We want a mini quadcopter for the toy range that flies inside a spinning ring of coloured LEDs, so that in a dim room it looks like a ball of light. It's for children and parents flying indoors. We sell it under our own name and have it made under contract, about 60,000 a year. It's a cheap product, so every part has to earn its place.

With the ring spinning, nothing may reach beyond 145 mm across. With the ring parked flat it has to fit a tray 40 mm deep and take off from a table. Keep it under 55 g ready to fly. We need five minutes in the air from one 3.7 V lithium cell. Light should pass every point of the ball at least 15 times a second, and on command the ring must stop and stay put, either flat or upright. It links to a 2.4 GHz handset. Parents must be able to change the battery without tools, and it charges in the aircraft from the Micro-B USB leads we already pack. Children will poke the ring, so a finger pushing on its rim with 2 N mustn't break anything. It will also fall 1.5 m onto hard floors.

The factory is a plastic toy moulder with hand assembly. They have no unscrewing moulds and want side slides kept to a few. Nothing may be soldered once it's in the plastic: they've melted too many housings that way. Small turned, sawn or stamped parts can be bought in.

The designer's answer:

## What the ball of light asks of the aircraft

A ring that turns about its own diameter passes each point of the ball twice per turn. I set 600 rpm, which gives 20 passes a second.

Five minutes from a 0.35 Ah cell (1.30 Wh) allows 15.5 W. At 49 g each rotor carries 0.12 N in the hover. A finger's 2 N on a 65 mm radius is 130 N mm on the ring's drive. For crashes I take 20 N on one end of the ring, about 40 times the weight.

## Which way the ring turns

On an upright axle the ring would always hang a full radius below its centre. The aircraft would need legs of about 65 mm, which rules out the 40 mm tray. On a level axle the ring can park flat round the body, so the axle runs left to right between the rotor pairs.

The rotors stand 50 mm apart with 44 mm propellers. Their tips reach 58.7 mm from the centre, and the ring's inside radius is 60.8 mm, so about 2 mm is left. With a 4.2 mm band the ring comes out at 130 mm. Propellers of 38 mm would allow a smaller ring, but lifting power rises as the diameter falls. The total would go from 14 W to about 16 W, and the five minutes would be lost.

## Lift

Each propeller is pressed straight onto the 1 mm shaft of a 7 mm coreless brushed motor. Gearing would allow slower propellers, but adds four gear pairs and their bearings.

I estimate the hover at 26,000 rpm and 0.75 mN m. Full throttle is held to 33,000 rpm, which gives (33/26)² = 1.6 times the lift at 1.2 mN m. The motor's constant is about 0.64 mN m/A, so that takes 1.9 A, which is its rating. On a half-empty cell I expect about 1.3 times the weight.

## Turning the ring in a 19 mm barrel

The ring needs an estimated 1 mN m at 600 rpm. A 6 mm coreless motor is happy near 9,000 rpm, so the ratio is 15. One spur pair with an 8-tooth pinion of module 0.3 would need a 36 mm wheel, and two stages need another shaft.

A two-start worm does it in one step. It has module 0.5 and 3 mm pitch diameter, and drives a 30-tooth wheel at 9 mm centres. The motor stands upright beside the axle. At 0.2 mN m and 75 % efficiency the ring gets 0.2 × 15 × 0.75, or about 2.2 mN m.

A single start would ease the motor's load, but its lead slope of 0.17 is below dry friction of about 0.2, so it could lock and a finger would strip teeth. Two starts give 0.33, or 18.4°, and the ring can turn the motor. A stalled ring pushes a finger with only 5.6 mN m / 65 mm = 0.09 N.

The worm is turned from brass, since moulding it would need an unscrewing tool. The acetal wheel's teeth fall away toward each face, so its mould opens straight.

## Parking flat or upright

A worm that doesn't lock can't hold the ring, and a potentiometer would wear out at 600 rpm. So the wheel carries two stop pins 90° apart, and a sprung pawl lets them pass in the running direction. Two magnets on the axle pass a Hall sensor, which tells the processor when to reverse. The ring then creeps back until a pin meets the pawl, and a small motor current presses it there.

At 2 N on the rim the pin takes 130 / 4.8 = 27 N. The pawl's tip is raked by 12°, so the push locks it against the frame.

## Current to the LEDs through the axle

A cell in the ring would add spinning mass and a second thing to charge. Separate slip rings add parts and width. Instead the axle itself is the two conductors: stainless sleeves of 3.0 mm with a 0.25 mm wall, glued on a glass-fibre core and held apart by an acetal bush. Two phosphor bronze brushes on the board feed them. Contacts soldered to the LED strip at the bench are pressed onto the sleeves by the ring's cover.

A solid steel axle would be stiffer, but carries only one pole. In the 20 N crash the lever from the left bush, the longer side, to the ring's screw is 38.7 mm and the tube's section modulus is 1.37 mm³, which gives 560 MPa. Annealed tube would bend, so it is hard-drawn.

The axle runs in two acetal collars, trapped between shell and frame.

## Body and battery

Frame, shell and hatch are white ABS with walls of about 0.9 mm. At 60,000 a year steel moulds pay. Walls draft by 0.6 to 0.75°, and the edges where mould halves shut on each other lean by 3°. The shell needs one slide; the frame needs slides for the latch and pin holes.

The frame carries motors, gears, board and cell. Six snaps and two screws hold the shell. The cell, 20.5 × 37 × 6.5 mm, lies under the board with 0.7 mm to swell. The hatch turns on two steel pins and latches by a sprung tongue. It takes a corner of the side box with it, so fingers reach the battery plug.

The ring is a polypropylene channel and cover, translucent and tough, closed by fourteen screws. It holds 28 LEDs in four colours.

## Wires

The lift motors' leads leave the can's bottom, climb a duct on the pod and run through the hollow arm to a two-pin plug. The hoop motor has a three-pin plug, so no lift motor can take its place. A quarter-wave wire antenna lies under the canopy.

## Putting it together

1. Press the lift motors into the frame. Add the spring, pawl and pivot, then the finished board.
2. Build the axle and the hoop motor at the bench, lay them in mesh in a fixture and lower them in together.
3. Plug in the motors, snap on the shell and drive its screws.
4. Lay the channel on the axle, then the strip, then screw on the cover.
5. Plug in the cell, pin on the hatch and push on the propellers.

No joint is soldered inside a moulding. Propellers pull off by hand, and the ring opens with a screwdriver.

## Check against the brief

- **145 mm across, spinning:** met, 130 mm.
- **40 mm tray:** met. From the feet at −18.2 to the hub tops at 14.6 is 32.8 mm. The flat ring stays nearly 12 mm above the table for take-off.
- **Under 55 g:** met on estimate, 49 g; to be weighed.
- **Five minutes:** to be tested. 14 W for 5.1 minutes uses 1.19 of 1.30 Wh, so there is little in hand.
- **15 passes a second:** 20 by calculation, two in each of the ring's 10 turns a second, with the ring's drag to be tested. The strip's ends meet between two LEDs. If they met at an LED's place, that one would be left out, and light would pass a narrow band by the left axle end only 10 times.
- **Stops flat and upright:** not met yet, and to be tested. The stops block the ring one way; the other way only the motor's small current holds it. Its 30 mA is worth about 0.005 N at the rim, and with the switch off only friction is left. The ring needs a catch for that way too, which isn't in the model yet. If power fails in the air the ring may be upright, and then it lands 47 mm before the feet do, so the processor must park it flat while the cell still has charge.
- **2 N on the rim:** to be tested. The cross pin presses the wheel's dog with 26 MPa, which acetal takes. In the ring's sockets each screw bears on the polypropylene cover. Shared evenly, each takes 65 N mm. On the cover's usual 0.8 mm, 2.6 mm from the axis, that would be 25 N, or 26 MPa against a yield near 30, and the right end, nearer the wheel, takes more. So a round pad on the outside makes the cover 1.8 mm thick under these two screws. Even if one end takes all 130 N mm, at 3.1 mm from the axis that is 42 N, or 19 MPa. The two screws are 5 mm long where the others are 4 mm, to keep their bite in the axle.
- **1.5 m falls:** not shown, and to be tested. The fall brings 0.72 J, which 20 N would take 36 mm to absorb, and the axle's end gives only a few. A hit there can thus go well beyond 20 N. The axle is the first thing I expect to bend. Its real load has to be worked out, and the axle or its mounting strengthened to suit, before release.
- **Battery without tools, Micro-B charging:** charging is met, through a Micro-B socket in the front wall. The hatch and plug are drawn to open by hand, but the push that frees the tongue has still to be worked out and tried.
- **2.4 GHz link:** fitted; range to be tested.
- **Moulds and soldering:** met for unscrewing and soldering. The side slides come to nine, four of them in the frame's mould, which stretches "a few" and has to be agreed with the moulder.
- **Cheap:** not costed. The axle, with its sawn sleeves, bush and magnets, is the dearest way to light a ring that I'd still defend.

design.py (build123d, millimetres) builds the pieces and their assembly, and ends with product, the parts list, where each made piece names the folder of its shop programs. Part 1 of 2:

FILE: design.py
"""Mini quadcopter inside a spinning LED hoop.

The aircraft's frame has its origin at the hoop's centre: x along the axle, y forward, z up.
Hoop pieces lie in their own x-y plane, the lit face toward +z.
"""

from functools import cache
from math import acos, asin, atan2, cos, degrees, hypot, pi, radians, sin, tan

from build123d import *


# ---- Pose
HOOP_TILT = 85
FLYING_HEIGHT = 65

# ---- Mouldings
WALL = 0.9
DRAFT, FINE_DRAFT = 0.75, 0.6
SHUT_OFF = 3  # lean of the edges along which a mould's halves shut on each other: vents, slots' heads, notches and the arms' ends
CORNER_R, RIB_R = WALL / 2, WALL / 4  # inside corners between walls, and the roots of ribs
PLAY = 0.1
SEAM = -4.8  # upper shell meets lower frame
POD_SEAM = -1.0  # caps meet cups

# ---- Canopy: contours as height, half width, half length, corner radius
BODY_X, BODY_Y, BODY_R = 15.4, 22.8, 6.0
EAVES = -0.3
ROOF = [(1.5, 15.0, 22.0, 6.0), (3.0, 14.2, 19.3, 6.5), (4.5, 12.8, 15.8, 7.0), (5.7, 10.4, 12.0, 7.0), (6.4, 6.5, 8.0, 5.0), (6.6, 3.0, 4.0, 2.5)]
ROOF_INSET = [(0.7, 0.75, 0.7), (0.85, 0.5, 0.4), (0.85, 0.4, 0.3), (0.9, 0.2, 0.2), (0.9, 0.1, 0.1), (0.9, 0, 0)]  # the inside's drop, and its inset in x and y
SCREEN = [(8.6, -21.6), (6.5, -10.0), (5.0, -8.2), (0, -7.3)]  # half of the windscreen's outline
LINE_W, LINE_DEPTH = 0.3, 0.15
SCOOP_X, SCOOP_W, SCOOP_Y0, SCOOP_Y1, SCOOP_Z0, SCOOP_Z1 = 6.9, 9.4, 3.3, 14.4, 7.6, 8.9
SCOOP_FOOT, SCOOP_DRAFT, SCOOP_BEVEL, SCOOP_EDGE = 2.0, 2, 0.9, 0.4
SNAP_W, SNAP_Z0, SNAP_Z1 = 3.5, -3.4, -0.6
SNAP_FACE, SNAP_TIP, SNAP_T = -21.3, -22.2, 0.6  # springs from the deck, clear of the wall, and leans outward by the shut-off

# ---- Pods and arms
ROTOR_XY = 25
ARM_ANGLE, LATCH_ANGLE = 27, 45
PODS = [  # x, y, direction of the arm, direction of the latch; front left, front right, rear right, rear left
    (-ROTOR_XY, ROTOR_XY, -ARM_ANGLE, 180 - LATCH_ANGLE),
    (ROTOR_XY, ROTOR_XY, 180 + ARM_ANGLE, LATCH_ANGLE),
    (ROTOR_XY, -ROTOR_XY, 180 - ARM_ANGLE, -LATCH_ANGLE),
    (-ROTOR_XY, -ROTOR_XY, ARM_ANGLE, 180 + LATCH_ANGLE),
]
POD_R, POD_TOP_R, POD_LOW_R = 4.6, 4.42, 4.15
POD_TOP, POD_LOW, POD_BOTTOM, FOOT_Z, FOOT_R = 9.0, -14.0, -15.8, -18.2, 1.0
CAP_BORE_R, CAP_HOLE_R = 3.53, 2.2
FLUTE_W, FLUTE_LOW_W, FLUTE_Z = 1.9, 1.4, 4.4
VENT_W, VENT_Z0, VENT_Z1 = 1.5, -3.3, 1.8
SLOT_W = 2.2
SLOTS = [(60, -6.0), (-60, -6.0), (120, -2.2), (-120, -2.2), (180, -2.2)]  # angle from the arm, top
DRIVE_SLOTS = (-90, 0)  # in the hoop motor's cup
LOOP_R, LOOP_W, LOOP_Z0, LOOP_Z1, LOOP_CORNER = 5.55, 5.4, -1.8, 2.5, 1.0
HOOK_W, HOOK_Z0, HOOK_Z1, HOOK_BACK, HOOK_FACE, HOOK_TIP = 2.1, 0.25, 2.1, 3.45, 4.5, 4.95
SLIT_W, FINGER_ROOM = 0.9, 0.45  # each hook stands on a finger 6.5 long, which gives 0.3 at about 1 % strain
ARM_START, ARM_END, ARM_W0, ARM_W1, ARM_TOP, ARM_BOTTOM, ARM_EDGE = 3.6, 15.0, 3.4, 5.0, 0.7, -7.2, 1.0
ARM_BLENDS = [(ARM_START, 1.6, 1.3), (4.6, 0.5, 0.45), (5.8, 0, 0), (9.8, 0, 0), (11.2, 0.4, 0.2), (12.6, 1.4, 0.6), (ARM_END, 0.6, 0)]  # along the arm, more width, more height
DUCT_W, DUCT_REACH, DUCT_Z = 3.2, 5.7, -12.0

# ---- Motors and propellers
MOTOR_D, MOTOR_L, MOTOR_Z = 7.0, 16.2, -8.2  # coreless 716
HOOP_MOTOR_D, HOOP_MOTOR_L, HOOP_MOTOR_Z = 6.0, 10.0, -15.3  # coreless 610
SHAFT_D, SHAFT_L, MOTOR_BOSS = 1.0, 5.5, 0.3
HOOP_SHAFT_D, HOOP_SHAFT_L = 0.8, 8.7
PRESS, HUB_PRESS, BOND_GAP = 0.1, 0.1, 0.05  # cans in their slit cups, shafts between the hubs' crush flats, retaining compound in the worm
LEDGE, SEAT_GRIP, CRUSH_W = 0.6, 2.0, 0.6
HUB_D, HUB_Z, HUB_H, BLADE_Z = 3.9, 9.3, 5.3, 2.6
HUB_NECK_D, HUB_NECK_H = 3.4, 1.2
HUB_SEAT = MOTOR_Z + MOTOR_L + SHAFT_L - HUB_Z
BLADE = [(1.0, 2.8, 38), (4, 4.0, 33), (8, 5.8, 26), (13, 6.8, 19), (17, 6.4, 15), (20, 5.0, 13), (21.4, 3.2, 12), (22, 1.4, 12)]  # radius, chord, pitch angle
BLADE_T, BLADE_EDGE, CAMBER = 0.8, 0.4, 0.05
PROPELLER_ANGLES = [0, 15, 55, 35]

# ---- Battery box and hatch
DECK_TOP, BOX_BOTTOM = -7.3, -16.5
DECK_UNDER = DECK_TOP - WALL
BOX_X, BOX_R, BOX_EDGE = 11.5, 1.5, 0.5
BAY_X, BAY_Y, BAY_FRONT = 10.45, 21.75, 19.9
SIDE_X, SIDE_Y0, SIDE_Y1 = -16.7, -20.3, -9.5
SIDE_RIB_X, SIDE_RIB_Y, SIDE_RIB_Z = -12.6, -21.2, -15.5
SIDE_SEAM = -10.5  # below it the side box's outer and front walls open with the hatch and bare the plug
CELL_W, CELL_L, CELL_T, CELL_Y = 20.5, 37.0, 6.5, 1.1  # pouch cell 652035 with its protection board; the bay leaves it 0.7 to swell
CELL_STOP_Y, CELL_STOP_W, CELL_STOP_Z, BAY_RIB_T = -17.6, 12.0, -13.0, 1.0
TONGUE_W, TONGUE_T, TONGUE_TOP, TONGUE_LAND, HATCH_HOOK_W = 8.2, 1.15, -8.7, 0.7, 2.0
TONGUE_ROOT = -19.0  # two slits free its foot up to here, which keeps its strain near 1 %
CATCH, CATCH_RAKE = 0.5, 12  # the rake draws the hooks in under the cell's load
BAR_Y, BAR_Z0, BAR_Z1, CHEEK_W, CHEEK_Z0, CHEEK_Z1 = -25.0, -12.0, -10.4, 1.0, -15.2, -7.7
TONGUE_Y = BAR_Y + WALL + PLAY
LATCH_BENDS = 7.5  # degrees that free the hooks
NUB_W, NUB_Z, NUB_H, NICK = 2.2, -14.3, 1.0, 0.8
KNUCKLE_R, KNUCKLE_W, HINGE_X, HINGE_Y, HINGE_Z = 1.5, 2.6, 9.3, 20.9, -15.1
HATCH_GAP, HATCH_TOP, HATCH_FRONT, SHOULDER = 0.2, BOX_BOTTOM + 1.1, 18.9, 18.3  # its front edge swings 0.3 clear of the wall, its shoulders of the hinge ears
HATCH_STOP = (BAY_FRONT + WALL - HINGE_Y, 2.2)  # the wall's edge that the knuckles' toes meet, from the pin
HATCH_OPENS = round(degrees(atan2(HATCH_STOP[1], HATCH_STOP[0]) + acos(KNUCKLE_R / hypot(*HATCH_STOP))))
RIB_XS, RIB_T, RIB_H, RIB_RAMP = (-7.8, -2.8, 2.8, 7.8), 1.1, 1.4, 2.4  # under the hatch; in a hard landing they meet the floor after 0.3 of bow
VENT_X, VENT_SLOT = 5.5, (14, 1.6)
PAD_W, PAD_L, PAD_T, PAD_YS = 14, 6, 1.0, (-13.5, 15.0)  # under the cell's ends, where they hardly bow the hatch

# ---- Hoop drive
HOUSING_R, HOUSING_X0, HOUSING_X1 = 9.5, 10.8, 20.5
BOSS_R, BOSS_X = 4.5, -15.5
BEARING_WALL, RISER_W = 1.1, 7.2
MODULE, TEETH, STARTS, PRESSURE, TOOTH_T, FACE, TIP_BEVEL = 0.5, 30, 2, 20, 0.66, 1.6, 0.7
WORM_PITCH_D, WORM_L, WORM_GAP, WORM_CHAMFER, WORM_LEAD_IN = 3.0, 4.0, 0.9, 0.4, 0.15  # 18.4 degrees of lead: the hoop can turn the motor, and coasts
PITCH, RATIO = pi * MODULE, TEETH / STARTS
LEAD = STARTS * PITCH
SPACER_D, SPACER_BORE, SPACER_PLAY = 1.68, 0.86, 0.05  # PTFE sleeve AWG 20
SPACER_Z = HOOP_MOTOR_Z + HOOP_MOTOR_L + MOTOR_BOSS + SPACER_PLAY
SHAFT_TIP = HOOP_MOTOR_Z + HOOP_MOTOR_L + HOOP_SHAFT_L
POST_D, POST_Z, POST_BORE, TIP_PLAY = 2.3, 2.7, 1.3, 0.2
DRIVE_X, DRIVE_Y = 15.7, -(MODULE * TEETH + WORM_PITCH_D) / 2
DRIVE_TOP, DRIVE_BOTTOM, DRIVE_LOW_R, WORM_ROOM_R = 6.8, -16.7, 3.95, 3.6
TROUGH_Z = -17.8  # under the hoop motor, for the bend of its leads
WELL_BOTTOM, WELL_Y0 = -11.3, -5.0
LUG_X0, LUG_X1, LUG_W = 10.4, 11.4, 4.0  # carries the pawl's pivot
WHEEL_HUB_D, WHEEL_HUB_X0, WHEEL_HUB_X1, WHEEL_PRESS = 5.0, 13.4, 18.1, 0.05
DOG_PIN_X, DOG_R, DOG_W = 17.4, 3.7, 4.0  # the pin stands out on one side only, so the wheel goes on one way
PIN_D, SPRING_PIN_D, SHORT_PIN = 1.0, 1.01, 5  # ISO 8750, drawn just tight in their holes
LONG_PIN, PIVOT_HOLE_D, PIVOT_GRIP, PIVOT_RIB_W = 10, 1.05, 0.9, 0.2  # the pawl turns on a solid dowel, ISO 8734, pressed in between crush ribs
STOP_CIRCLE_R, STOP_D, STOP_L, STOP_ANGLES = 4.8, 2.0, 2.5, (180, 270)  # parks upright and level
STOP_TRAIL = 25  # degrees by which each stop pin is drawn out behind its round nose
PAWL_AT, PAWL_X, PAWL_T, PAWL_BOSS_R, PAWL_LIFT = (6.0, -6.7), 13.3, 1.4, 1.35, 20
PAWL_TIP, PAWL_TIP_H, PAWL_BACK, PAWL_HEEL, PAWL_SOLE, SPRING_ARM = 2.35, 1.5, 1.5, 2.3, 0.7, -2.7
PAWL_RAKE = 12  # the tip's face aims a stop pin's push just over the pivot, so the pawl locks as a strut
SPRING_D, SPRING_WIRE, SPRING_FREE = 2.2, 0.2, 3.7
SPRING_L = PAWL_AT[1] - PAWL_SOLE - (WELL_BOTTOM + WALL)
COLLAR_D, COLLAR_L, COLLAR_RING, COLLAR_RIBS = 8.7, 4.2, 1.0, 20
NECK_D, NECK_FLAT, FLANGE_D, FLANGE_T, BUSH_D = 5.0, 2.3, 6.6, 0.8, 3.2

# ---- Axle
SLEEVE_D, SLEEVE_WALL, SLEEVE_X0, AXLE_X = 3.0, 0.25, 1.2, 59.0
MITRE = 30  # the sleeves' slanted ends clock the sensor bush and the plugs to the screw holes
CORE_D, CORE_L = 2.38, 33
PLUG_D, PLUG_GRIP, PLUG_HEAD_X = 2.55, 3.3, 60.6
SENSOR_R, SENSOR_L, END_FLOAT, STOP_RIB_T = 3.9, 4.2, 0.15, 0.7
MAGNET_D, MAGNET_T, MAGNET_R, MAGNET_PRESS, MAGNET_RIB_W = 2.0, 1.0, 2.15, 0.1, 0.4  # each is pressed in over a crush rib
MAGNET_ANGLE = sum(STOP_ANGLES) / 2  # one pole passes the Hall sensor amid each arc between the stops
SOCKET_SCREW_X = 55.3

# ---- Hoop
HOOP_R, HOOP_INNER_R, HOOP_FACE, HOOP_BACK, HOOP_WALL = 65.0, 60.8, 3.0, -3.0, 0.8
HOOP_SEAM = HOOP_BACK + HOOP_WALL
HOOP_LEAN = 0.08  # draft over the channel's depth
SOCKET_X, SOCKET_W, SOCKET_BACK, CRADLE_D = 48.6, 4.8, -3.0, 3.06
SOCKET_PAD_D, SOCKET_PAD_H = 3.8, 1  # thickens the cover under each socket screw, which bears on it when a finger pushes the rim
WINDOW_X0, WINDOW_X1, WINDOW_W = 52.3, 58.0, 2.8
ROOT_R, ROOT_ANGLE = 60.1, 11
BRACE_ANGLE, BRACE_T, BRACE_H = 25, 0.9, 2.4
GRIP_ANGLE, GRIP_SPAN, GRIP_R, GRIP_Z, TAB_R, TAB_W = 28.5, 21, 60.0, -6.3, 57.0, 2.9
LED_PLACES, STRIP_ENDS = 28, 15.5  # the strip's ends meet between two LEDs, clear of the rim screws
LED_PITCH = 360 / LED_PLACES
LED_ARCS = {"purple": range(1, 8), "green": range(8, 15), "blue": range(15, 22), "orange": range(22, 29)}
STRIP_R, STRIP_T, STRIP_W, STRIP_GAP = HOOP_INNER_R + HOOP_WALL + HOOP_LEAN, 0.2, 4.2, 1
STRIP_TOP = HOOP_FACE - HOOP_WALL - PLAY
LED_L, LED_W, LED_H = 2.8, 1.0, 1.2
CONTACT_W, CONTACT_T, CONTACT_R, CONTACT_HOLE = 2.4, 0.1, 0.3, 1.6
CONTACT_LEG, CONTACT_FOOT, CONTACT_LEAF, CONTACT_SLOPE, CONTACT_FREE = 1.5, 3.6, 3.6, 9.5, 9  # a bow that is pressed 0.3 flatter, with 0.7 N
RIM_SCREW_R = 63.7
LIP_ANGLES = [place * LED_PITCH for place in (2, 5, 8, 11)]
RIM_SCREW_ANGLES = [(place + 0.5) * LED_PITCH + half for half in (0, 180) for place in (0, 3, 6, 9, 12, 13)]
CONTACT_BEND = CONTACT_R + CONTACT_T / 2
CONTACT_X = STRIP_R - CONTACT_T / 2 - CONTACT_BEND * (1 + sin(radians(CONTACT_SLOPE))) - CONTACT_FOOT * cos(radians(CONTACT_SLOPE))  # where its knee lies on the sleeve
CONTACT_HOLE_AT = (CONTACT_X - SOCKET_SCREW_X) / cos(radians(CONTACT_SLOPE)) - CONTACT_BEND * radians(2 * CONTACT_SLOPE)  # along the leaf

# ---- Screws
SCREW_D, SCREW_L, PILOT_D, CLEAR_D, SCREW_BOSS_D = 1.2, 4, 1.0, 1.4, 2.6
SOCKET_SCREW_L = SCREW_L + SOCKET_PAD_H
SHELL_SCREWS = [(-12.8, 14.5), (12.8, 14.5)]
BOARD_SCREWS, BOARD_BOSS_D = [(-12.2, 10.6), (0, -19)], 2.8

# ---- Control board
BOARD_T, BOARD_Z = 0.8, -6.5
BOARD_TOP = BOARD_Z + BOARD_T
BOARD_OUTLINE = [(-11, -20.5), (10.1, -20.5), (10.1, 21.5), (-11, 21.5), (-11, 12.6), (-14, 12.6), (-14, -17.2), (-11, -17.2)]
BOARD_CORNER = 1.0
BOARD_RESTS = [(8, -15), (8, 0), (8, 18), (-8, 18), (-9, -9)]
MOTOR_SOCKETS = [(-7.7, 18.6, 180), (6.8, 18.6, 0), (6.8, -17.7, 0), (-7.7, -17.7, 180)]  # x, y, way of the leads; two pins, plus on pin 1
HOOP_SOCKET = (7.15, -7.05, 0)  # three pins with the middle one empty, so that no lift motor's plug can take its place
SOCKET_PITCH = 1.2  # JST ACH
BATTERY_SOCKET, BATTERY_PITCH, BATTERY_PIN_HOLE = (-12.6, -14.4), 2.0, 1.1  # BT2.0
PLUG_W, PLUG_T, SOCKET_H, PLUG_END = 6.2, 3.4, 5.6, 8.7
CHARGE_SOCKET, CHARGE_W, CHARGE_H, CHARGE_MOUTH = (-0.45, 19.0), 7.5, 2.45, 3.4  # USB Micro-B
CHARGE_LEGS = [(2.5, -1.46, 0.85, 0.85), (3.5, 1.24, 1.3, 0.6)]  # x, y, length and width of the holes on each side
CHARGE_LIGHT, LIGHT_HOLE = (-3.0, 15.7), 1.2
SWITCH_AT, SWITCH_TRAVEL, SWITCH_PEGS, SWITCH_PEG_HOLE = (-12.1, -6.6), 1.5, 3.0, 0.9
BAROMETER_AT, FOAM_W, FOAM_T, FOAM_CORNER = (-11.1, 5.6), 4.6, 1.5, 0.8
SEAL_T, SEAL_WINDOW = 1.0, (2.3, 2.8)
ANTENNA_AT, ANTENNA_HOLE = (8.9, 6.4), 0.5
BRUSH_X, BRUSH_Y, BRUSH_FOOT, BRUSH_LEAF, BRUSH_LEG = 3.3, -8.0, 2.0, 11.0, 0.6
BRUSH_W, BRUSH_T, BRUSH_R, BRUSH_HOLE, BRUSH_FREE = 1.2, 0.15, 0.5, 1.4, 7
BRUSH_AXIS = BOARD_TOP + BRUSH_T + BRUSH_R  # height of the leaf's bend centre
BRUSH_ANGLE = degrees(atan2(-BRUSH_AXIS, -BRUSH_Y) - asin((SLEEVE_D / 2 - BRUSH_R) / hypot(BRUSH_Y, BRUSH_AXIS)))


# ---------------------------------------------------------------- shared features


def block(x0, x1, y0, y1, z0, z1, corner=0, draft=0):
    """A block that has its sizes at z0 and narrows by the draft toward z1."""
    with BuildPart() as part:
        with BuildSketch(Plane(((x0 + x1) / 2, (y0 + y1) / 2, z0), x_dir=(1, 0, 0), z_dir=(0, 0, z1 - z0))):
            if corner:
                RectangleRounded(abs(x1 - x0), abs(y1 - y0), corner)
            else:
                Rectangle(abs(x1 - x0), abs(y1 - y0))
        extrude(amount=abs(z1 - z0), taper=draft)
    return part.part


def turned(*points):
    """A round body about z, from the radii and heights of its outline."""
    with BuildPart() as part:
        with BuildSketch(Plane.XZ):
            Polygon((0, points[0][1]), *points, (0, points[-1][1]), align=None)
        revolve(axis=Axis.Z)
    return part.part


def rod(radius, z0, z1):
    return turned((radius, z0), (radius, z1))


def sector(r0, r1, z0, z1, middle, span):
    with BuildPart() as part:
        with BuildSketch(Plane.XZ.rotated((0, 0, middle - span / 2))):
            Polygon((r0, z0), (r1, z0), (r1, z1), (r0, z1), align=None)
        revolve(axis=Axis.Z, revolution_arc=span)
    return part.part


def arch(radius, x0, x1, foot):
    """A barrel about the axle, on drafted sides that reach down to the foot."""
    slant = radians(DRAFT)
    side, spring, base = radius * cos(slant), radius * sin(slant), radius / cos(slant) - lean(foot, DRAFT)
    with BuildPart() as part:
        with BuildSketch(Plane.YZ.offset(x0 - 1)):
            with BuildLine():
                Polyline((-side, spring), (-base, foot), (base, foot), (side, spring))
                ThreePointArc((side, spring), (0, radius), (-side, spring))
            make_face()
        extrude(amount=x1 - x0 + 2)
        add(block(x0 + lean(foot, DRAFT), x1 - lean(foot, DRAFT), -2 * radius, 2 * radius, foot, radius + 1, draft=DRAFT), mode=Mode.INTERSECT)
    return part.part


def rounded_end(solid, end):
    """The solid with the corner radius round its top (end -1) or its bottom (end 0)."""
    return solid.fillet(CORNER_R, solid.edges().group_by(Axis.Z)[end])


def blended(bodies, radius=CORNER_R, keep=lambda edge: True):
    """The bodies as one, with the inside corners rounded where they meet."""
    whole = bodies[0] + bodies[1:]
    return whole.fillet(radius, new_edges(*bodies, combined=whole).filter_by(keep))


def lean(height, angle=SHUT_OFF):
    return height * tan(radians(angle))


def at(x, y, angle=0, z=0):
    return Location((x, y, z), (0, 0, angle))


ARMS = [at(x, y, arm) for x, y, arm, _ in PODS]
DRIVE = at(DRIVE_X, DRIVE_Y)
LATCHES = [at(x, y, latch) for x, y, _, latch in PODS] + [at(DRIVE_X, DRIVE_Y, -LATCH_ANGLE)]
BEARING_WALLS = [(BOSS_X, BOSS_X + BEARING_WALL), (HOUSING_X1 - BEARING_WALL, HOUSING_X1)]


def around(places, angles):
    return [place * Rot(0, 0, angle) for place in places for angle in angles]


# ---------------------------------------------------------------- upper shell


@cache
def canopy(depth=0.0):
    """The canopy's outside (depth 0), its inside (depth 1), or a skin between the two."""
    inset = depth * WALL
    slant = lean(EAVES - SEAM, DRAFT)
    skirt = [(SEAM - depth, BODY_X - inset, BODY_Y - inset, BODY_R - inset), (EAVES - depth / 5, BODY_X - inset - slant, BODY_Y - inset - slant, BODY_R - inset - slant)]
    roof = [(z - depth * dz, x - depth * dx, y - depth * dy, r - depth * dx) for (z, x, y, r), (dz, dx, dy) in zip(ROOF, ROOF_INSET)]
    with BuildPart() as part:
        for contours, ruled in ((skirt + roof[:1], True), (roof, False)):
            for z, x, y, r in contours:
                with BuildSketch(Plane.XY.offset(z)):
                    RectangleRounded(2 * x, 2 * y, r)
            loft(ruled=ruled)
    return part.part


@cache
def scoop(inset=0.0):
    """One of the two raised scoops, whose top climbs toward the front."""
    slope = degrees(atan2(SCOOP_Z1 - SCOOP_Z0, SCOOP_Y1 - SCOOP_Y0))
    top = Plane((0, SCOOP_Y0, SCOOP_Z0 - inset), x_dir=(1, 0, 0), z_dir=(0, -sin(radians(slope)), cos(radians(slope))))
    with BuildPart() as part:
        add(block(inset - SCOOP_W / 2, SCOOP_W / 2 - inset, SCOOP_Y0 + inset, SCOOP_Y1 - inset, SCOOP_FOOT - inset, SCOOP_Z1 + 1, draft=SCOOP_DRAFT))
        split(bisect_by=top, keep=Keep.BOTTOM)
        chamfer(part.edges().filter_by(lambda e: e.center().Z > SCOOP_Z0 - WALL and e.bounding_box().size.Y > SCOOP_W / 2), SCOOP_BEVEL - inset / 2)
        fillet(part.edges().filter_by(lambda e: e.center().Z > SCOOP_FOOT + 1), SCOOP_EDGE)
    return part.part


@cache
def arm(end_z, inset=0.0):
    """An arm's upper or lower half along +x from the pod's axis; with an inset, its cable way."""
    way = 1 if end_z > SEAM else -1
    with BuildPart() as part:
        for x, wider, higher in [(ARM_START, 0, 0), (ARM_END + inset, 0, 0)] if inset else ARM_BLENDS:
            half = (ARM_W0 + (ARM_W1 - ARM_W0) * (x - ARM_START) / (ARM_END - ARM_START) + wider) / 2 - inset
            top = end_z - way * inset + higher * (way > 0)
            slant = lean(abs(top - SEAM), DRAFT)
            with BuildSketch(Plane.YZ.offset(x)) as section:
                Polygon((-half, SEAM), (half, SEAM), (half - slant, top), (slant - half, top), align=None)
                fillet(section.vertices().group_by(Axis.Y)[-1 if way > 0 else 0], 0.3 if inset else ARM_EDGE)
        loft(ruled=True)
    return part.part


def pod_radius(z):
    return POD_R + (POD_TOP_R - POD_R) * (z - SEAM) / (POD_TOP - SEAM)


@cache
def cap(top):
    with BuildPart() as part:
        add(turned((POD_R, SEAM), (pod_radius(top), top)))
        fillet(part.edges().sort_by(Axis.Z)[-1], 0.6)
    return part.part


@cache
def flute():
    """A tapered notch with a round end, in a cap's top toward +x; its back leans by the shut-off."""
    with BuildPart() as part:
        with BuildSketch(Plane.YZ.offset(CAP_BORE_R - 0.5)) as outline:
            Polygon((-FLUTE_LOW_W / 2, FLUTE_Z), (FLUTE_LOW_W / 2, FLUTE_Z), (FLUTE_W / 2, POD_TOP + PLAY), (-FLUTE_W / 2, POD_TOP + PLAY), align=None)
            fillet(outline.vertices().group_by(Axis.Y)[0], 0.5)
        extrude(amount=2)
        add(block(CAP_BORE_R - 0.3, 2 * POD_R, -POD_R, POD_R, POD_TOP + PLAY, FLUTE_Z - PLAY, draft=SHUT_OFF), mode=Mode.INTERSECT)
    return part.part


@cache
def loop():
    """The latch loop on a cap's side, toward +x."""
    with BuildPart() as part:
        with BuildSketch(Plane.YZ.offset(HOOK_BACK)) as outline:
            Polygon((-LOOP_W / 2, LOOP_Z0), (LOOP_W / 2, LOOP_Z0), (LOOP_W / 2 - PLAY, LOOP_Z1), (PLAY - LOOP_W / 2, LOOP_Z1), align=None)
            fillet(outline.vertices().group_by(Axis.Y)[0], LOOP_CORNER)
        extrude(amount=LOOP_R)
        add(turned((LOOP_R - 0.05, LOOP_Z0), (LOOP_R, LOOP_Z0 + LOOP_CORNER), (LOOP_R - 0.08, LOOP_Z1 - 0.3), (LOOP_R - 0.38, LOOP_Z1)), mode=Mode.INTERSECT)
    return part.part


@cache
def screen_line():
    """The engraved line round the windscreen."""
    points = SCREEN + [(-x, y) for x, y in SCREEN[-2::-1]]
    with BuildPart() as part:
        with BuildSketch():
            with BuildLine() as line:
                FilletPolyline(*points, radius=1.5)
                offset(amount=LINE_W / 2)
            make_face()
        extrude(amount=HOUSING_R)
        add(Pos(0, 0, -LINE_DEPTH) * canopy(), mode=Mode.SUBTRACT)
    return part.part


def collar_seat(x0, x1):
    """The upper half of a collar's seat in the wall from x0 to x1, open below for the frame's saddle."""
    under, half = SEAM - 1, RISER_W / 2 + PLAY + lean(1)
    with BuildPart() as part:
        add(block(x0 - 1, x1 + 1, -half, half, under, 0, draft=SHUT_OFF))
        add(Plane.YZ * rod(NECK_D / 2 + 0.03, x0 - 1, x1 + 1))
        add(block(x0 - 0.5, x1 + 0.5, -RISER_W, RISER_W, under, NECK_D, draft=SHUT_OFF), mode=Mode.INTERSECT)
    return part.part


@cache
def shell_rooms():
    """Everything but the canopy that is hollowed out of the upper shell from below."""
    under = SEAM - 1
    cup_room = turned((POD_R + 0.01 + lean(POD_SEAM - under), under), (POD_R + 0.01, POD_SEAM))
    gear_room = arch(HOUSING_R - WALL, HOUSING_X0 + WALL, HOUSING_X1 - BEARING_WALL, under)
    vent = VENT_W / 2 + lean(POD_SEAM - under)
    with BuildPart() as pod:
        add(turned((CAP_BORE_R + 0.12, POD_SEAM), (CAP_BORE_R, POD_TOP - WALL)))
        add(cup_room)
        add(arm(ARM_TOP, WALL) - rod(POD_R - PLAY, POD_SEAM, POD_TOP))
        with Locations(Rot(0, 0, 60), Rot(0, 0, -60)):
            add(block(CAP_BORE_R - 1, POD_R + 0.35, -vent, vent, under, VENT_Z1, draft=SHUT_OFF))
    with BuildPart() as part:
        add(gear_room.fillet(CORNER_R, gear_room.edges().filter_by(lambda e: e.center().Z > SEAM and e.bounding_box().size.X < 1)))
        add(arch(BOSS_R - WALL, BOSS_X + BEARING_WALL, -SCOOP_X, under))
        with Locations((-SCOOP_X, 0, 0), (SCOOP_X, 0, 0)):
            add(scoop(WALL))
        with Locations(DRIVE):
            add(rounded_end(turned((WORM_ROOM_R + 0.05, under), (WORM_ROOM_R - 0.15, DRIVE_TOP - WALL)), -1))
            add(cup_room & block(-2 * POD_R, 2 * POD_R, -2 * POD_R, 0, under, 0))
            add(block(0, POD_R + 0.6, -2, 0.3, under, POD_SEAM, draft=SHUT_OFF))
        with Locations(*ARMS):
            add(pod.part)
        with Locations(*LATCHES):
            add(block(HOOK_BACK - 0.7, POD_R + 0.15, -HOOK_W / 2 - 0.35, HOOK_W / 2 + 0.35, POD_SEAM - 1, HOOK_Z1 + 0.2, draft=SHUT_OFF))
        for x0, x1 in BEARING_WALLS:
            add(collar_seat(x0, x1))
        add(switch_opening())
        add(charge_opening())
    return part.part


def notch(x0, x1, y0, y1, z0, z1):
    """An opening across the seam, where it is widest."""
    return block(x0, x1, y0, y1, SEAM, z0, draft=SHUT_OFF) + block(x0, x1, y0, y1, SEAM, z1, draft=SHUT_OFF)


def switch_opening():
    return notch(-BODY_X - 0.3, -BODY_X + 2, SWITCH_AT[1] - 1.7, SWITCH_AT[1] + 1.7, BOARD_TOP - 0.2, BOARD_TOP + 1.8)


def charge_opening():
    x = CHARGE_SOCKET[0]
    return notch(x - CHARGE_W / 2 - 0.6, x + CHARGE_W / 2 + 0.6, BODY_Y - 2, BODY_Y + 0.3, BOARD_TOP - 0.5, BOARD_TOP + CHARGE_H + 0.5)


def snap_window():
    return block(-SNAP_W / 2, SNAP_W / 2, -BODY_Y - 1, -BODY_Y + WALL + 0.2, SNAP_Z0, SNAP_Z1)


def pilot(mouth, end):
    """A cored, drafted pilot hole for a tapping screw, with its lead-in."""
    lead_in = 0.3 if end > mouth else -0.3
    return turned((PILOT_D / 2 + 0.15, mouth), (PILOT_D / 2, mouth + lead_in), (PILOT_D / 2 - 0.05, end))


def stop_rib():
    face, bottom, top = SENSOR_L / 2 + END_FLOAT, SLEEVE_D / 2 + 0.4, ROOF[-1][0]
    with BuildPart() as part:
        add(block(face - 0.03, face + STOP_RIB_T, -2.8, 2.8, top, bottom, draft=FINE_DRAFT))
        chamfer(part.edges().group_by(Axis.Z)[0].sort_by(Axis.X)[0], 0.3)
        add(block(face + STOP_RIB_T / 2, SCOOP_X + 1.5, -STOP_RIB_T / 2, STOP_RIB_T / 2, top, bottom + 0.2, draft=FINE_DRAFT))
        add(canopy(0.5), mode=Mode.INTERSECT)
    return part.part


@cache
def make_upper_shell():
    scoops = [at(x, 0) * scoop() for x in (-SCOOP_X, SCOOP_X)]
    housing = arch(HOUSING_R, HOUSING_X0, HOUSING_X1, SEAM)
    housing = housing.fillet(0.5, housing.edges().filter_by(lambda e: e.center().Z > SEAM + 1 and e.bounding_box().size.X < 1))
    with BuildPart() as shell:
        # Skin
        add(blended([canopy(), *scoops, housing, DRIVE * cap(DRIVE_TOP)], keep=lambda e: e.center().Z > SEAM + PLAY))
        add(screen_line(), mode=Mode.SUBTRACT)
        add(arch(BOSS_R, BOSS_X, -SCOOP_X, SEAM))
        with Locations(*ARMS):
            add(arm(ARM_TOP))
            add(cap(POD_TOP))
        with Locations(*LATCHES):
            add(loop())
        # Hollow
        add(canopy(1), mode=Mode.SUBTRACT)
        add(shell_rooms(), mode=Mode.SUBTRACT)
        # Openings
        with Locations(*ARMS):
            add(turned((CAP_HOLE_R, POD_TOP - WALL), (CAP_HOLE_R + 0.05, POD_TOP)), mode=Mode.SUBTRACT)
        with Locations(*around(ARMS, range(0, 360, 60))):
            add(flute(), mode=Mode.SUBTRACT)
        with Locations(*LATCHES):
            add(block(POD_R - PLAY, LOOP_R + 1, -HOOK_W / 2 - 0.25, HOOK_W / 2 + 0.25, LOOP_Z1 + PLAY, HOOK_Z0 - 0.05, draft=DRAFT), mode=Mode.SUBTRACT)
        add(snap_window(), mode=Mode.SUBTRACT)
        # Screw bosses, tied to the wall
        for x, y in SHELL_SCREWS:
            side = 1 if x > 0 else -1
            add(at(x, y) * turned((SCREW_BOSS_D / 2 - 0.05, DECK_TOP), (SCREW_BOSS_D / 2 + 0.15, ROOF[1][0] + 1)) & canopy(0.5).fuse(block(-BODY_X + 1, BODY_X - 1, y - 3, y + 3, DECK_TOP, SEAM)))
            add(block(x, side * (BODY_X - WALL / 2), y - WALL / 2, y + WALL / 2, ROOF[0][0], SEAM + 0.2, draft=DRAFT))
            add(at(x, y) * pilot(DECK_TOP, DECK_TOP + SCREW_L), mode=Mode.SUBTRACT)
        # Greased cup that catches the tip of the worm's shaft in reverse and under knocks, and keeps the motor in its seat
        add(DRIVE * blended([rod(POST_D / 2 + CORNER_R, DRIVE_TOP - WALL, DRIVE_TOP - WALL / 2), turned((POST_D / 2, POST_Z), (POST_D / 2 + 0.05, DRIVE_TOP - 0.6))], RIB_R))
        add(DRIVE * turned((POST_BORE / 2 + 0.2, POST_Z), (POST_BORE / 2, POST_Z + 0.3), (POST_BORE / 2 - 0.02, SHAFT_TIP + TIP_PLAY)), mode=Mode.SUBTRACT)
        # Two braced ribs that limit the axle's end float at the sensor bush
        with PolarLocations(0, 2):
            add(stop_rib())
        # Hole over the charge light
        add(at(*CHARGE_LIGHT) * turned((LIGHT_HOLE / 2, ROOF[0][0]), (LIGHT_HOLE / 2 + 0.05, ROOF[3][0])), mode=Mode.SUBTRACT)
        # Rib that backs the board against the battery plug's push
        x, y = BATTERY_SOCKET[0], BATTERY_SOCKET[1] + PLUG_W / 2
        add(block(WALL / 2 - BODY_X, x, y - WALL, y, ROOF[1][0] + 1, SEAM + 0.2, draft=FINE_DRAFT) & canopy(0.5))
        add(block(WALL + 0.3 - BODY_X, x - PLAY, y - WALL + PLAY, y - PLAY, SEAM + 0.3, BOARD_TOP + PLAY))
    return shell.part


# ---------------------------------------------------------------- lower frame


@cache
def slot(bore_r, top, ledge_z):
    """A cooling slot that runs up a cup from its bottom, toward +x; above the seam it narrows by the shut-off."""
    with BuildPart() as part:
        add(block(bore_r - 0.35, POD_R + 0.6, -SLOT_W / 2, SLOT_W / 2, FOOT_Z, min(top, SEAM), draft=FINE_DRAFT))
        add(block(bore_r - LEDGE - 0.35, POD_R + 0.6, -SLOT_W / 2, SLOT_W / 2, FOOT_Z, ledge_z, draft=FINE_DRAFT))
        if top > SEAM:
            extrude(part.faces().sort_by(Axis.Z)[-1], amount=top - SEAM, taper=SHUT_OFF)
    return part.part


def cup_slots():
    cuts = [place * slot(MOTOR_D / 2, top, MOTOR_Z) for angle, top in SLOTS for place in around(ARMS, [angle])]
    return cuts + [place * slot(HOOP_MOTOR_D / 2, SLOTS[0][1], HOOP_MOTOR_Z) for place in around([DRIVE], DRIVE_SLOTS)]


def hook_reliefs():
    """The flat on each cup that leads up to its hook's barb."""
    half = HOOK_W / 2 + lean(HOOK_Z0 - POD_LOW)
    with BuildPart() as part:
        add(block(HOOK_FACE - 0.15, 2 * LOOP_R, -LOOP_W, LOOP_W, POD_LOW, HOOK_Z0, draft=FINE_DRAFT))
        add(block(0, LOOP_R + 0.5, -half, half, POD_LOW, HOOK_Z0, draft=SHUT_OFF), mode=Mode.INTERSECT)
    return [place * part.part for place in LATCHES]


@cache
def hook():
    with BuildPart() as part:
        with BuildSketch(Plane.XZ):
            Polygon((HOOK_BACK, POD_SEAM), (HOOK_FACE, POD_SEAM), (HOOK_FACE, HOOK_Z0), (HOOK_TIP, HOOK_Z0), (HOOK_TIP, HOOK_Z0 + 0.4), (HOOK_FACE - 0.05, HOOK_Z1), (HOOK_BACK, HOOK_Z1), align=None)
        extrude(amount=HOOK_W, both=True)
        add(block(0, LOOP_R, -HOOK_W / 2, HOOK_W / 2, POD_SEAM, HOOK_Z1, draft=1), mode=Mode.INTERSECT)
    return part.part


@cache
def finger_room(hand):
    """Frees the rib between two slots as the spring of a lift pod's hook: a slit through the rim on each side, and room in front of the can."""
    first, second, root = SLOTS[2], SLOTS[4], MOTOR_Z + SEAT_GRIP
    with BuildPart() as part:
        with BuildSketch(Plane.XZ.rotated((0, 0, hand * (first[0] + second[0]) / 2 - 35))):
            Polygon((2, root), (MOTOR_D / 2 - PRESS / 2 - 0.02, root), (MOTOR_D / 2 + FINGER_ROOM - 0.1, HOOK_Z0), (MOTOR_D / 2 + FINGER_ROOM, HOOK_Z1 + PLAY), (2, HOOK_Z1 + PLAY), align=None)
        revolve(axis=Axis.Z, revolution_arc=70)
        for angle, top in (first, second):
            with Locations(Rot(0, 0, hand * angle)):
                add(block(2, POD_R + 0.5, -hand * 0.02, hand * (SLIT_W - 0.02), POD_SEAM, top, draft=DRAFT))
    return part.part


def snap():
    """The catch that stands on the deck inside the upper shell's rear wall and hooks into its window."""
    top, under = SNAP_Z1 - 0.3, SNAP_Z0 + 0.05
    face = lambda z: SNAP_FACE - lean(z - DECK_TOP)
    with BuildPart() as part:
        with BuildSketch(Plane.YZ):
            Polygon((SNAP_FACE - PLAY, DECK_TOP), (SNAP_FACE + SNAP_T, DECK_TOP), (face(top) + SNAP_T, top), (face(top), top), (SNAP_TIP, under + 0.6), (SNAP_TIP, under), (face(under) - PLAY, under), align=None)
        extrude(amount=SNAP_W, both=True)
        add(block(0.15 - SNAP_W / 2, SNAP_W / 2 - 0.15, -BODY_Y - 1, 0, DECK_TOP, top, draft=1), mode=Mode.INTERSECT)
    return part.part


def snap_slot():
    """Parts the catch from the wall, up through the deck to the barb."""
    top = SNAP_Z0 + 0.05
    with BuildPart() as part:
        add(block(-SNAP_W / 2 - 0.15, SNAP_W / 2 + 0.15, SNAP_TIP - 0.02 - lean(top - DECK_UNDER), SNAP_FACE + lean(WALL), DECK_UNDER, top, draft=SHUT_OFF))
        add(block(-SNAP_W, SNAP_W, SNAP_TIP - 0.15, 0, DECK_UNDER, top, draft=FINE_DRAFT), mode=Mode.INTERSECT)
    return part.part


@cache
def seat_groove(radius, bottom, top, end):
    """A shallow groove in a motor's seat, behind a slot toward +x. It deepens by the shut-off up to the slot's top and runs out upward; the lands between the grooves hold the can."""
    shallow = radius + 0.03
    deep = shallow + lean(top - bottom)
    half = SLOT_W / 2 - lean(bottom - FOOT_Z, FINE_DRAFT) + 0.03 + lean(end - bottom, FINE_DRAFT)
    run_out = [(deep + lean(end - top, FINE_DRAFT), end)] if end > top else []
    with BuildPart() as part:
        add(Rot(0, 0, 180) * turned((shallow, bottom), (deep, top), *run_out))
        add(block(1, POD_R, -half, half, end, bottom, draft=FINE_DRAFT), mode=Mode.INTERSECT)
    return part.part


def motor_seat(diameter, ledge_z, floor_z, mouth_z):
    r = (diameter - PRESS) / 2
    grip_top, top = ledge_z + SEAT_GRIP, HOOK_Z1 + 1
    mouth_r = r + (mouth_z - grip_top) * tan(radians(FINE_DRAFT))
    return turned((r - LEDGE - 0.1, floor_z), (r - LEDGE, ledge_z), (r, ledge_z), (r, grip_top), (mouth_r, mouth_z - 0.4), (mouth_r + 0.1, mouth_z), (mouth_r + 0.25, top))


@cache
def pod_rooms():
    """The hollows of the lift pods' cups, arms and cable ducts; neighbours are of opposite hands."""
    r, duct = (MOTOR_D - PRESS) / 2, DUCT_W / 2 - WALL + PLAY
    with BuildPart() as part:
        add(motor_seat(MOTOR_D, MOTOR_Z, POD_LOW, POD_SEAM))
        for angle, top in SLOTS:
            with Locations(Rot(0, 0, angle)):
                add(seat_groove(r - LEDGE - 0.1, POD_LOW, MOTOR_Z, MOTOR_Z))
                add(seat_groove(r, MOTOR_Z, top, HOOK_Z1 + 1))
        add(arm(ARM_BOTTOM, WALL))
        add(block(0, DUCT_REACH - WALL + PLAY, -duct, duct, POD_SEAM, DUCT_Z + WALL, draft=FINE_DRAFT))
        with Locations(Rot(0, 0, 60), Rot(0, 0, -60)):
            add(block(0, POD_R + 0.5, -VENT_W / 2, VENT_W / 2, POD_SEAM, VENT_Z0, draft=DRAFT))
    rooms = [part.part + finger_room(hand) for hand in (1, -1)]
    return [place * room for place, room in zip(ARMS, 2 * rooms)]

@cache
def frame_rooms():
    """What is hollowed out of the lower frame's body from above."""
    floor = WELL_BOTTOM + WALL
    duct = DUCT_W / 2 - WALL
    sx, sy = BATTERY_SOCKET
    crush_rib = block((HOOP_MOTOR_D - PRESS) / 2 + 0.01, POD_R, -CRUSH_W / 2, CRUSH_W / 2, HOOP_MOTOR_Z, SEAM - 1)  # four keep the hoop motor upright in its drafted seat
    tub = block(WALL - BODY_X, BODY_X - WALL, WALL - BODY_Y, BODY_Y - WALL, SEAM, DECK_TOP, BODY_R - WALL, DRAFT)
    well = block(LUG_X1, HOUSING_X1 - BEARING_WALL, WELL_Y0, HOUSING_R - WALL, SEAM, floor, draft=FINE_DRAFT)
    with BuildPart() as part:
        add(rounded_end(tub - DRIVE * turned((POD_R + PLAY, floor), (POD_R + 0.02, SEAM)), 0))
        add(well.fillet(CORNER_R, well.edges().filter_by(lambda e: e.center().Z < SEAM - 1)))
        add(block(sx - PLUG_T / 2 - 0.5, sx + PLUG_T / 2 + 0.15, sy - PLUG_W / 2 - 0.3, sy + PLUG_W / 2 + 0.3, SEAM, DECK_UNDER, draft=DRAFT))
        with Locations(DRIVE):
            add(motor_seat(HOOP_MOTOR_D, HOOP_MOTOR_Z, DRIVE_BOTTOM + WALL, SEAM) - [Rot(0, 0, angle) * crush_rib for angle in range(45, 360, 90)])
            add(turned((WORM_ROOM_R - 0.15, SEAM), (WORM_ROOM_R, HOOK_Z1 + 1)))
            add(block(-duct, duct, 0, POD_R + 0.2, SEAM, TROUGH_Z + WALL, draft=FINE_DRAFT))
            add(block(-FACE / 2 - 0.5, FACE / 2 + 0.5, 0, POD_R + 0.1, SEAM, DECK_TOP + 0.3, draft=DRAFT))
        with Locations(*around([DRIVE], DRIVE_SLOTS)):
            add(seat_groove((HOOP_MOTOR_D - PRESS) / 2, HOOP_MOTOR_Z, SEAM, 0))
        with Locations(LATCHES[-1]):
            for side in (1, -1):
                add(block(2, POD_R + 0.5, side * (HOOK_W / 2 + 0.1), side * (HOOK_W / 2 + 0.25 + SLIT_W), POD_SEAM, SEAM, draft=SHUT_OFF))
        add(switch_opening())
        add(charge_opening())
    return part.part


@cache
def bay(gap=0.0):
    """The battery bay with the plug's side box, open below; with a gap, the hatch's outline."""
    with BuildPart() as part:
        add(block(gap - BAY_X, BAY_X - gap, gap - BAY_Y, BAY_FRONT - gap, BOX_BOTTOM, DECK_UNDER, 0.6, FINE_DRAFT))
        add(block(SIDE_X + 1.05 + gap, 0, SIDE_Y0 + 1.05 + gap, SIDE_Y1 - 1.05 - gap, BOX_BOTTOM, DECK_UNDER, 0.6, FINE_DRAFT))
    return part.part


def latch_room():
    """Room for the hatch's tongue, behind the bar."""
    return block(-TONGUE_W / 2 - 0.2, TONGUE_W / 2 + 0.2, BAR_Y + WALL - 0.05, -BAY_Y + 1, BOX_BOTTOM - 1, DECK_UNDER, draft=FINE_DRAFT)


def rake(y):
    """Height of the bar's top, which falls outward."""
    return BAR_Z1 + (y - BAR_Y - WALL) * tan(radians(CATCH_RAKE))


def hinge_hole(side):
    return Pos(0, HINGE_Y, HINGE_Z) * (Plane.YZ * rod(PIN_D / 2, side * (HINGE_X - PLAY), side * (BOX_X + 1)))


def pivot_hole(x0, x1):
    """Ribs above and below grip the dowel; the round sides take the pawl's push."""
    ribs = [block(x0, x1, -PIVOT_RIB_W / 2, PIVOT_RIB_W / 2, side * PIVOT_GRIP / 2, side * PIN_D) for side in (1, -1)]
    return Pos(0, *PAWL_AT) * (Plane.YZ * rod(PIVOT_HOLE_D / 2, x0, x1) - ribs)


@cache
def make_lower_frame():
    floor = WELL_BOTTOM + WALL
    cheek_x = TONGUE_W / 2 + 0.2
    deck = block(-2 * BODY_X, 2 * BODY_X, -2 * BODY_Y, 2 * BODY_Y, SEAM, DECK_UNDER)
    well = block(0, HOUSING_X1, DRIVE_Y, HOUSING_R + PLAY, SEAM, WELL_BOTTOM, 0.5, DRAFT)
    boxes = [block(*outline, SEAM, BOX_BOTTOM, BOX_R, DRAFT) for outline in ((-BOX_X, BOX_X, -BODY_Y, BODY_Y), (SIDE_X, 0, SIDE_Y0, SIDE_Y1))]
    box, side_box = (solid.fillet(BOX_EDGE, solid.edges().group_by(Axis.Z)[0]) for solid in boxes)
    with BuildPart() as frame:
        # Tub, rounded into what hangs under it; gear well, battery box and side box
        add(blended([deck, well, box], keep=lambda e: e.center().Z < SEAM - 1))
        add(block(-BODY_X, BODY_X, -BODY_Y, BODY_Y, SEAM, BOX_BOTTOM, BODY_R, DRAFT), mode=Mode.INTERSECT)
        add([well, box])
        add(side_box - block(SIDE_X - 1, 1, SIDE_Y0 + BOX_R + 0.2, 0, BOX_BOTTOM, SIDE_SEAM, draft=DRAFT))
        add(block(SIDE_RIB_X, -BAY_X, SIDE_RIB_Y, SIDE_Y0 + 0.8, DECK_TOP, SIDE_RIB_Z, 0.4, DRAFT))
        # Arms, cups, feet and cable ducts
        with Locations(*ARMS):
            add(arm(ARM_BOTTOM))
            add(turned((FOOT_R - 0.4, FOOT_Z), (FOOT_R - 0.05, FOOT_Z + 0.4), (FOOT_R, POD_BOTTOM), (POD_LOW_R - 1.6, POD_BOTTOM + 0.4), (POD_LOW_R - 0.4, POD_LOW - 0.7), (POD_LOW_R, POD_LOW), (POD_R, SEAM), (pod_radius(POD_SEAM), POD_SEAM)))
            add(block(0, DUCT_REACH, -DUCT_W / 2, DUCT_W / 2, SEAM, DUCT_Z, 0.6, DRAFT))
        with Locations(DRIVE):
            add(turned((DRIVE_LOW_R - 0.4, DRIVE_BOTTOM), (DRIVE_LOW_R, DRIVE_BOTTOM + 0.4), (POD_R, SEAM)))
            add(turned((POD_R, SEAM), (pod_radius(POD_SEAM), POD_SEAM)) & block(-2 * POD_R, 2 * POD_R, -2 * POD_R, -PLAY, SEAM, 0, draft=DRAFT))
            add(block(-DUCT_W / 2, DUCT_W / 2, -WALL, DUCT_REACH, SEAM, TROUGH_Z, 0.6, DRAFT))
            add(block(BOX_X - DRIVE_X - 0.6, -2, -2.6, 2.6, SEAM, BOX_BOTTOM + 0.3, draft=DRAFT))
        with Locations(*LATCHES):
            add(hook())
        # Latch of the hatch: a pad, two cheeks and the bar
        add(block(-cheek_x - CHEEK_W, cheek_x + CHEEK_W, -BODY_Y - 0.25, -BAY_Y, SEAM, BOX_BOTTOM))
        with BuildSketch(Plane.YZ):
            Polygon((-BAY_Y, CHEEK_Z1), (-BODY_Y - 1, CHEEK_Z1), (BAR_Y, CHEEK_Z1 - 1.6), (BAR_Y, BAR_Z0 - 0.5), (-BODY_Y - 1, CHEEK_Z0), (-BAY_Y, CHEEK_Z0 - 1), align=None)
        extrude(amount=cheek_x + CHEEK_W, both=True)
        add(latch_room(), mode=Mode.SUBTRACT)
        outside, inside = BAR_Y - 1, BAR_Y + WALL + PLAY
        add(block(-cheek_x, cheek_x, outside, inside, BOX_BOTTOM, BAR_Z0), mode=Mode.SUBTRACT)
        with BuildSketch(Plane.YZ):
            Polygon((outside, rake(outside)), (inside, rake(inside)), (inside, DECK_UNDER), (outside, DECK_UNDER), align=None)
        extrude(amount=cheek_x, both=True, mode=Mode.SUBTRACT)
        add(block(-cheek_x - NICK, cheek_x + NICK, outside, -BAY_Y + 1, BOX_BOTTOM, BOX_BOTTOM + NICK - PLAY), mode=Mode.SUBTRACT)
        # Hollow
        add(frame_rooms(), mode=Mode.SUBTRACT)
        add(rounded_end(bay(), -1), mode=Mode.SUBTRACT)
        # Saddles of the collars
        add(block(BOSS_X + 0.4, BOSS_X + BEARING_WALL + 0.05, -RISER_W / 2 - 0.05, RISER_W / 2 + 0.05, DECK_TOP, SEAM, draft=FINE_DRAFT))
        for x0, x1 in BEARING_WALLS:
            riser = block(x0, x1, -RISER_W, RISER_W, SEAM, 0, draft=FINE_DRAFT) & block(x0 - 1, x1 + 1, -RISER_W / 2, RISER_W / 2, SEAM, 0, draft=SHUT_OFF)
            add(riser.chamfer(0.3, None, riser.edges().filter_by(Axis.Y).group_by(Axis.Z)[-1]))
            add(Plane.YZ * rod(NECK_D / 2 + 0.03, x0 - PLAY, x1 + PLAY) & block(x0 - 1, x1 + 1, -NECK_D, NECK_D, -NECK_FLAT - 0.03, NECK_D), mode=Mode.SUBTRACT)
        # Pawl: lug, stop rib, side guide, spring post and pivot
        wall, guide, sole = HOUSING_R - WALL / 2, PAWL_X + PAWL_T / 2 + 2 * PLAY, PAWL_AT[1] - PAWL_SOLE
        add(block(LUG_X0, LUG_X1 + 0.02, PAWL_AT[0] - LUG_W / 2, PAWL_AT[0] + LUG_W / 2, DECK_TOP, SEAM, draft=FINE_DRAFT))
        add(block(LUG_X1 - PLAY, guide + WALL, PAWL_AT[0] + PAWL_BOSS_R + 0.2, wall, floor, sole, draft=DRAFT))
        add(block(guide, guide + WALL, PAWL_AT[0] - 1, wall, floor, sole, draft=DRAFT))
        add(at(PAWL_X, PAWL_AT[0] + SPRING_ARM) * turned((0.8, floor), (0.65, floor + 1)))
        add(pivot_hole(LUG_X0 - PLAY, HOUSING_X1 + 1), mode=Mode.SUBTRACT)
        # Snap for the upper shell
        add(snap())
        add(snap_slot(), mode=Mode.SUBTRACT)
        # Flat stop for the cell's rear end
        ceiling = block(-CELL_STOP_W / 2 - 1, CELL_STOP_W / 2 + 1, CELL_STOP_Y - BAY_RIB_T - 1, CELL_STOP_Y + 1, DECK_UNDER, DECK_UNDER + WALL / 2)
        add(blended([ceiling, block(-CELL_STOP_W / 2, CELL_STOP_W / 2, CELL_STOP_Y - BAY_RIB_T, CELL_STOP_Y, DECK_UNDER + PLAY, CELL_STOP_Z, draft=FINE_DRAFT)]))
        # Board posts and screw holes
        with Locations(*BOARD_RESTS):
            add(turned((0.8, DECK_TOP), (0.7, BOARD_Z)))
        with Locations(*BOARD_SCREWS):
            add(turned((BOARD_BOSS_D / 2 - 0.05, BOARD_Z), (BOARD_BOSS_D / 2, DECK_TOP - WALL / 2), (BOARD_BOSS_D / 2 - 0.08, BOARD_Z - SCREW_L - WALL)))
            add(pilot(BOARD_Z, BOARD_Z - SCREW_L), mode=Mode.SUBTRACT)
        with Locations(*SHELL_SCREWS):
            add(turned((SCREW_BOSS_D / 2, DECK_UNDER - CORNER_R), (SCREW_BOSS_D / 2 - 0.05, DECK_UNDER), (CLEAR_D / 2, DECK_UNDER), (CLEAR_D / 2 - 0.02, DECK_TOP)), mode=Mode.SUBTRACT)
        # Hinge ears, slots for the knuckles, and the ribs that the hatch shuts on
        add(rounded_end(block(-HINGE_X, HINGE_X, BAY_FRONT + WALL - 0.03, BODY_Y + 1, BOX_BOTTOM, DECK_UNDER, draft=FINE_DRAFT), -1), mode=Mode.SUBTRACT)
        for side in (1, -1):
            add(block(side * (HINGE_X - KNUCKLE_W - 2 * HATCH_GAP), side * HINGE_X, HATCH_FRONT, BODY_Y, BOX_BOTTOM, HINGE_Z + HATCH_STOP[1], draft=FINE_DRAFT), mode=Mode.SUBTRACT)
            add(hinge_hole(side), mode=Mode.SUBTRACT)
            add(block(side * (cheek_x + 1.5), side * (cheek_x + 1.5 + BAY_RIB_T), -BAY_Y - 0.3, -BAY_Y + 1.3, DECK_UNDER, HATCH_TOP + 0.05, draft=FINE_DRAFT))
        # Slots, flats and hollows of the pods
        add(cup_slots(), mode=Mode.SUBTRACT)
        add(hook_reliefs(), mode=Mode.SUBTRACT)
        add(pod_rooms(), mode=Mode.SUBTRACT)
    return frame.part


def hatch_rib(y0, y1):
    with BuildPart() as part:
        with BuildSketch(Plane.YZ):
            Polygon((y0, BOX_BOTTOM), (y0 + RIB_RAMP, BOX_BOTTOM - RIB_H), (y1 - RIB_RAMP, BOX_BOTTOM - RIB_H), (y1, BOX_BOTTOM), align=None)
        extrude(amount=RIB_T, both=True)
        add(block(-RIB_T / 2, RIB_T / 2, y0 - 1, y1 + 1, BOX_BOTTOM, BOX_BOTTOM - RIB_H, draft=1), mode=Mode.INTERSECT)
    return part.part


@cache
def make_battery_hatch():
    top = HATCH_TOP
    knuckle_x = HINGE_X - HATCH_GAP
    with BuildPart() as hatch:
        add(bay(HATCH_GAP) & block(SIDE_X, BOX_X, -BODY_Y, HATCH_FRONT, BOX_BOTTOM, top))
        with BuildSketch(Plane.XY.offset(BOX_BOTTOM)):
            with Locations((-VENT_X, 0), (VENT_X, 0)):
                SlotOverall(*VENT_SLOT, rotation=90)
        extrude(amount=top - BOX_BOTTOM, mode=Mode.SUBTRACT)
        add(block(-TONGUE_W / 2 - SLIT_W, TONGUE_W / 2 + SLIT_W, -BODY_Y, TONGUE_ROOT, BOX_BOTTOM, top), mode=Mode.SUBTRACT)
        for side in (1, -1):
            add(block(side * knuckle_x, side * BOX_X, SHOULDER, BODY_Y, BOX_BOTTOM, top), mode=Mode.SUBTRACT)
        # Corner of the side box
        x0, x1, y0, y1 = SIDE_X + PLAY, -BOX_X - HATCH_GAP, SIDE_Y0 + BOX_R + 0.8, SIDE_Y1 - PLAY
        add(block(x0, 0, -BODY_Y, y1, BOX_BOTTOM, SIDE_SEAM - HATCH_GAP, 1.2, FINE_DRAFT) & block(x0 - 1, x1, y0, 0, BOX_BOTTOM, SIDE_SEAM, draft=FINE_DRAFT))
        add(block(x0 + RIB_T, 0, -BODY_Y, y1 - RIB_T, SIDE_SEAM, top, 0.3, FINE_DRAFT), mode=Mode.SUBTRACT)
        # Hinge knuckles, whose toes are the open stop
        front, toe = HINGE_Y + KNUCKLE_R, BOX_BOTTOM - RIB_H
        for x in (-knuckle_x, knuckle_x - KNUCKLE_W):
            with BuildSketch(Plane.YZ.offset(x)):
                Polygon(
                    (HATCH_FRONT - 2 * RIB_RAMP, BOX_BOTTOM), (HATCH_FRONT - WALL, toe), (front, toe), (front, HINGE_Z),
                    (HINGE_Y - KNUCKLE_R, HINGE_Z), (HINGE_Y - KNUCKLE_R - 0.3, top), (HATCH_FRONT - 2 * RIB_RAMP, top),
                    align=None,
                )
                with Locations((HINGE_Y, HINGE_Z)):
                    Circle(KNUCKLE_R)
                    Circle(PIN_D / 2 + PLAY, mode=Mode.SUBTRACT)
            extrude(amount=KNUCKLE_W)
        # Tongue, the only part that springs; the outer edge of its top is a lead-in for the bar
        back = TONGUE_Y + TONGUE_T
        with BuildSketch(Plane.YZ):
            Polygon(
                (TONGUE_Y, BOX_BOTTOM), (TONGUE_ROOT, BOX_BOTTOM), (TONGUE_ROOT, top), (back + 0.3, top), (back, top + 0.3), (back - 0.05, TONGUE_TOP),
                (back - 0.05 - TONGUE_LAND, TONGUE_TOP), (TONGUE_Y + 0.06, TONGUE_TOP - 0.9),
                align=None,
            )
        extrude(amount=TONGUE_W / 2, both=True)
        # Two raked hooks and the finger nub
        tip, root = TONGUE_Y - PLAY - CATCH, TONGUE_Y + 0.4
        for x in (-TONGUE_W / 2, TONGUE_W / 2 - HATCH_HOOK_W):
            with BuildSketch(Plane.YZ.offset(x)):
                Polygon((root, rake(root) + 0.05), (back - 0.05 - TONGUE_LAND, TONGUE_TOP), (tip, BAR_Z1 + 0.4), (tip, rake(tip) + 0.05), align=None)
            extrude(amount=HATCH_HOOK_W)
        add(block(-NUB_W / 2, NUB_W / 2, TONGUE_Y - 0.5, root, NUB_Z - NUB_H / 2, NUB_Z + NUB_H / 2))
        # Ribs: two run back to the tongue's root, two forward under the knuckles
        for x in RIB_XS:
            with Locations((x, 0, 0)):
                add(hatch_rib(TONGUE_ROOT, HATCH_FRONT - 0.2) if abs(x) < TONGUE_W / 2 else hatch_rib(0.5 - BAY_Y, HINGE_Y))
    return hatch.part


# ---------------------------------------------------------------- rotors


def blade_line(chord, pitch, hand):
    """Trailing edge, middle and leading edge of a blade's mean line."""
    run, rise = chord / 2 * cos(radians(pitch)), chord / 2 * sin(radians(pitch))
    return (-hand * run, BLADE_Z - rise), (0, BLADE_Z + CAMBER * chord), (hand * run, BLADE_Z + rise)


def propeller(hand):
    """Two blades on a domed hub; hand 1 lifts when it turns anticlockwise."""
    with BuildPart() as blade:
        for radius, chord, pitch in BLADE:
            line = blade_line(chord, pitch, hand)
            back, face = ([(y, z + side * t / 2) for (y, z), t in zip(line, (BLADE_EDGE, BLADE_T if chord > 3.5 else 0.6, BLADE_EDGE))] for side in (1, -1))
            with BuildSketch(Plane.YZ.offset(radius)):
                with BuildLine():
                    Spline(*back)
                    Line(back[2], face[2])
                    Spline(*face[::-1])
                    Line(face[0], back[0])
                make_face()
        loft()
    with BuildPart() as part:
        add(turned((HUB_NECK_D / 2, 0), (HUB_NECK_D / 2, HUB_NECK_H - 0.2), (HUB_D / 2, HUB_NECK_H), (HUB_D / 2, HUB_H)))
        fillet(part.edges().sort_by(Axis.Z)[-1], 1.1)
        with PolarLocations(0, 2):
            add(blade.part)
        # Seat with four crush flats, a lead-in, and a vented shoulder that the shaft stops on
        with BuildSketch():
            Circle(SHAFT_D / 2 + 0.05)
            Rectangle(SHAFT_D - HUB_PRESS, SHAFT_D - HUB_PRESS, mode=Mode.INTERSECT)
        extrude(amount=HUB_SEAT, mode=Mode.SUBTRACT)
        add(turned((SHAFT_D / 2 + 0.25, 0), (0.3, 0.45), (0.3, HUB_H)), mode=Mode.SUBTRACT)
    return part.part


@cache
def make_propeller_a():
    return propeller(-1)


@cache
def make_propeller_b():
    return propeller(1)
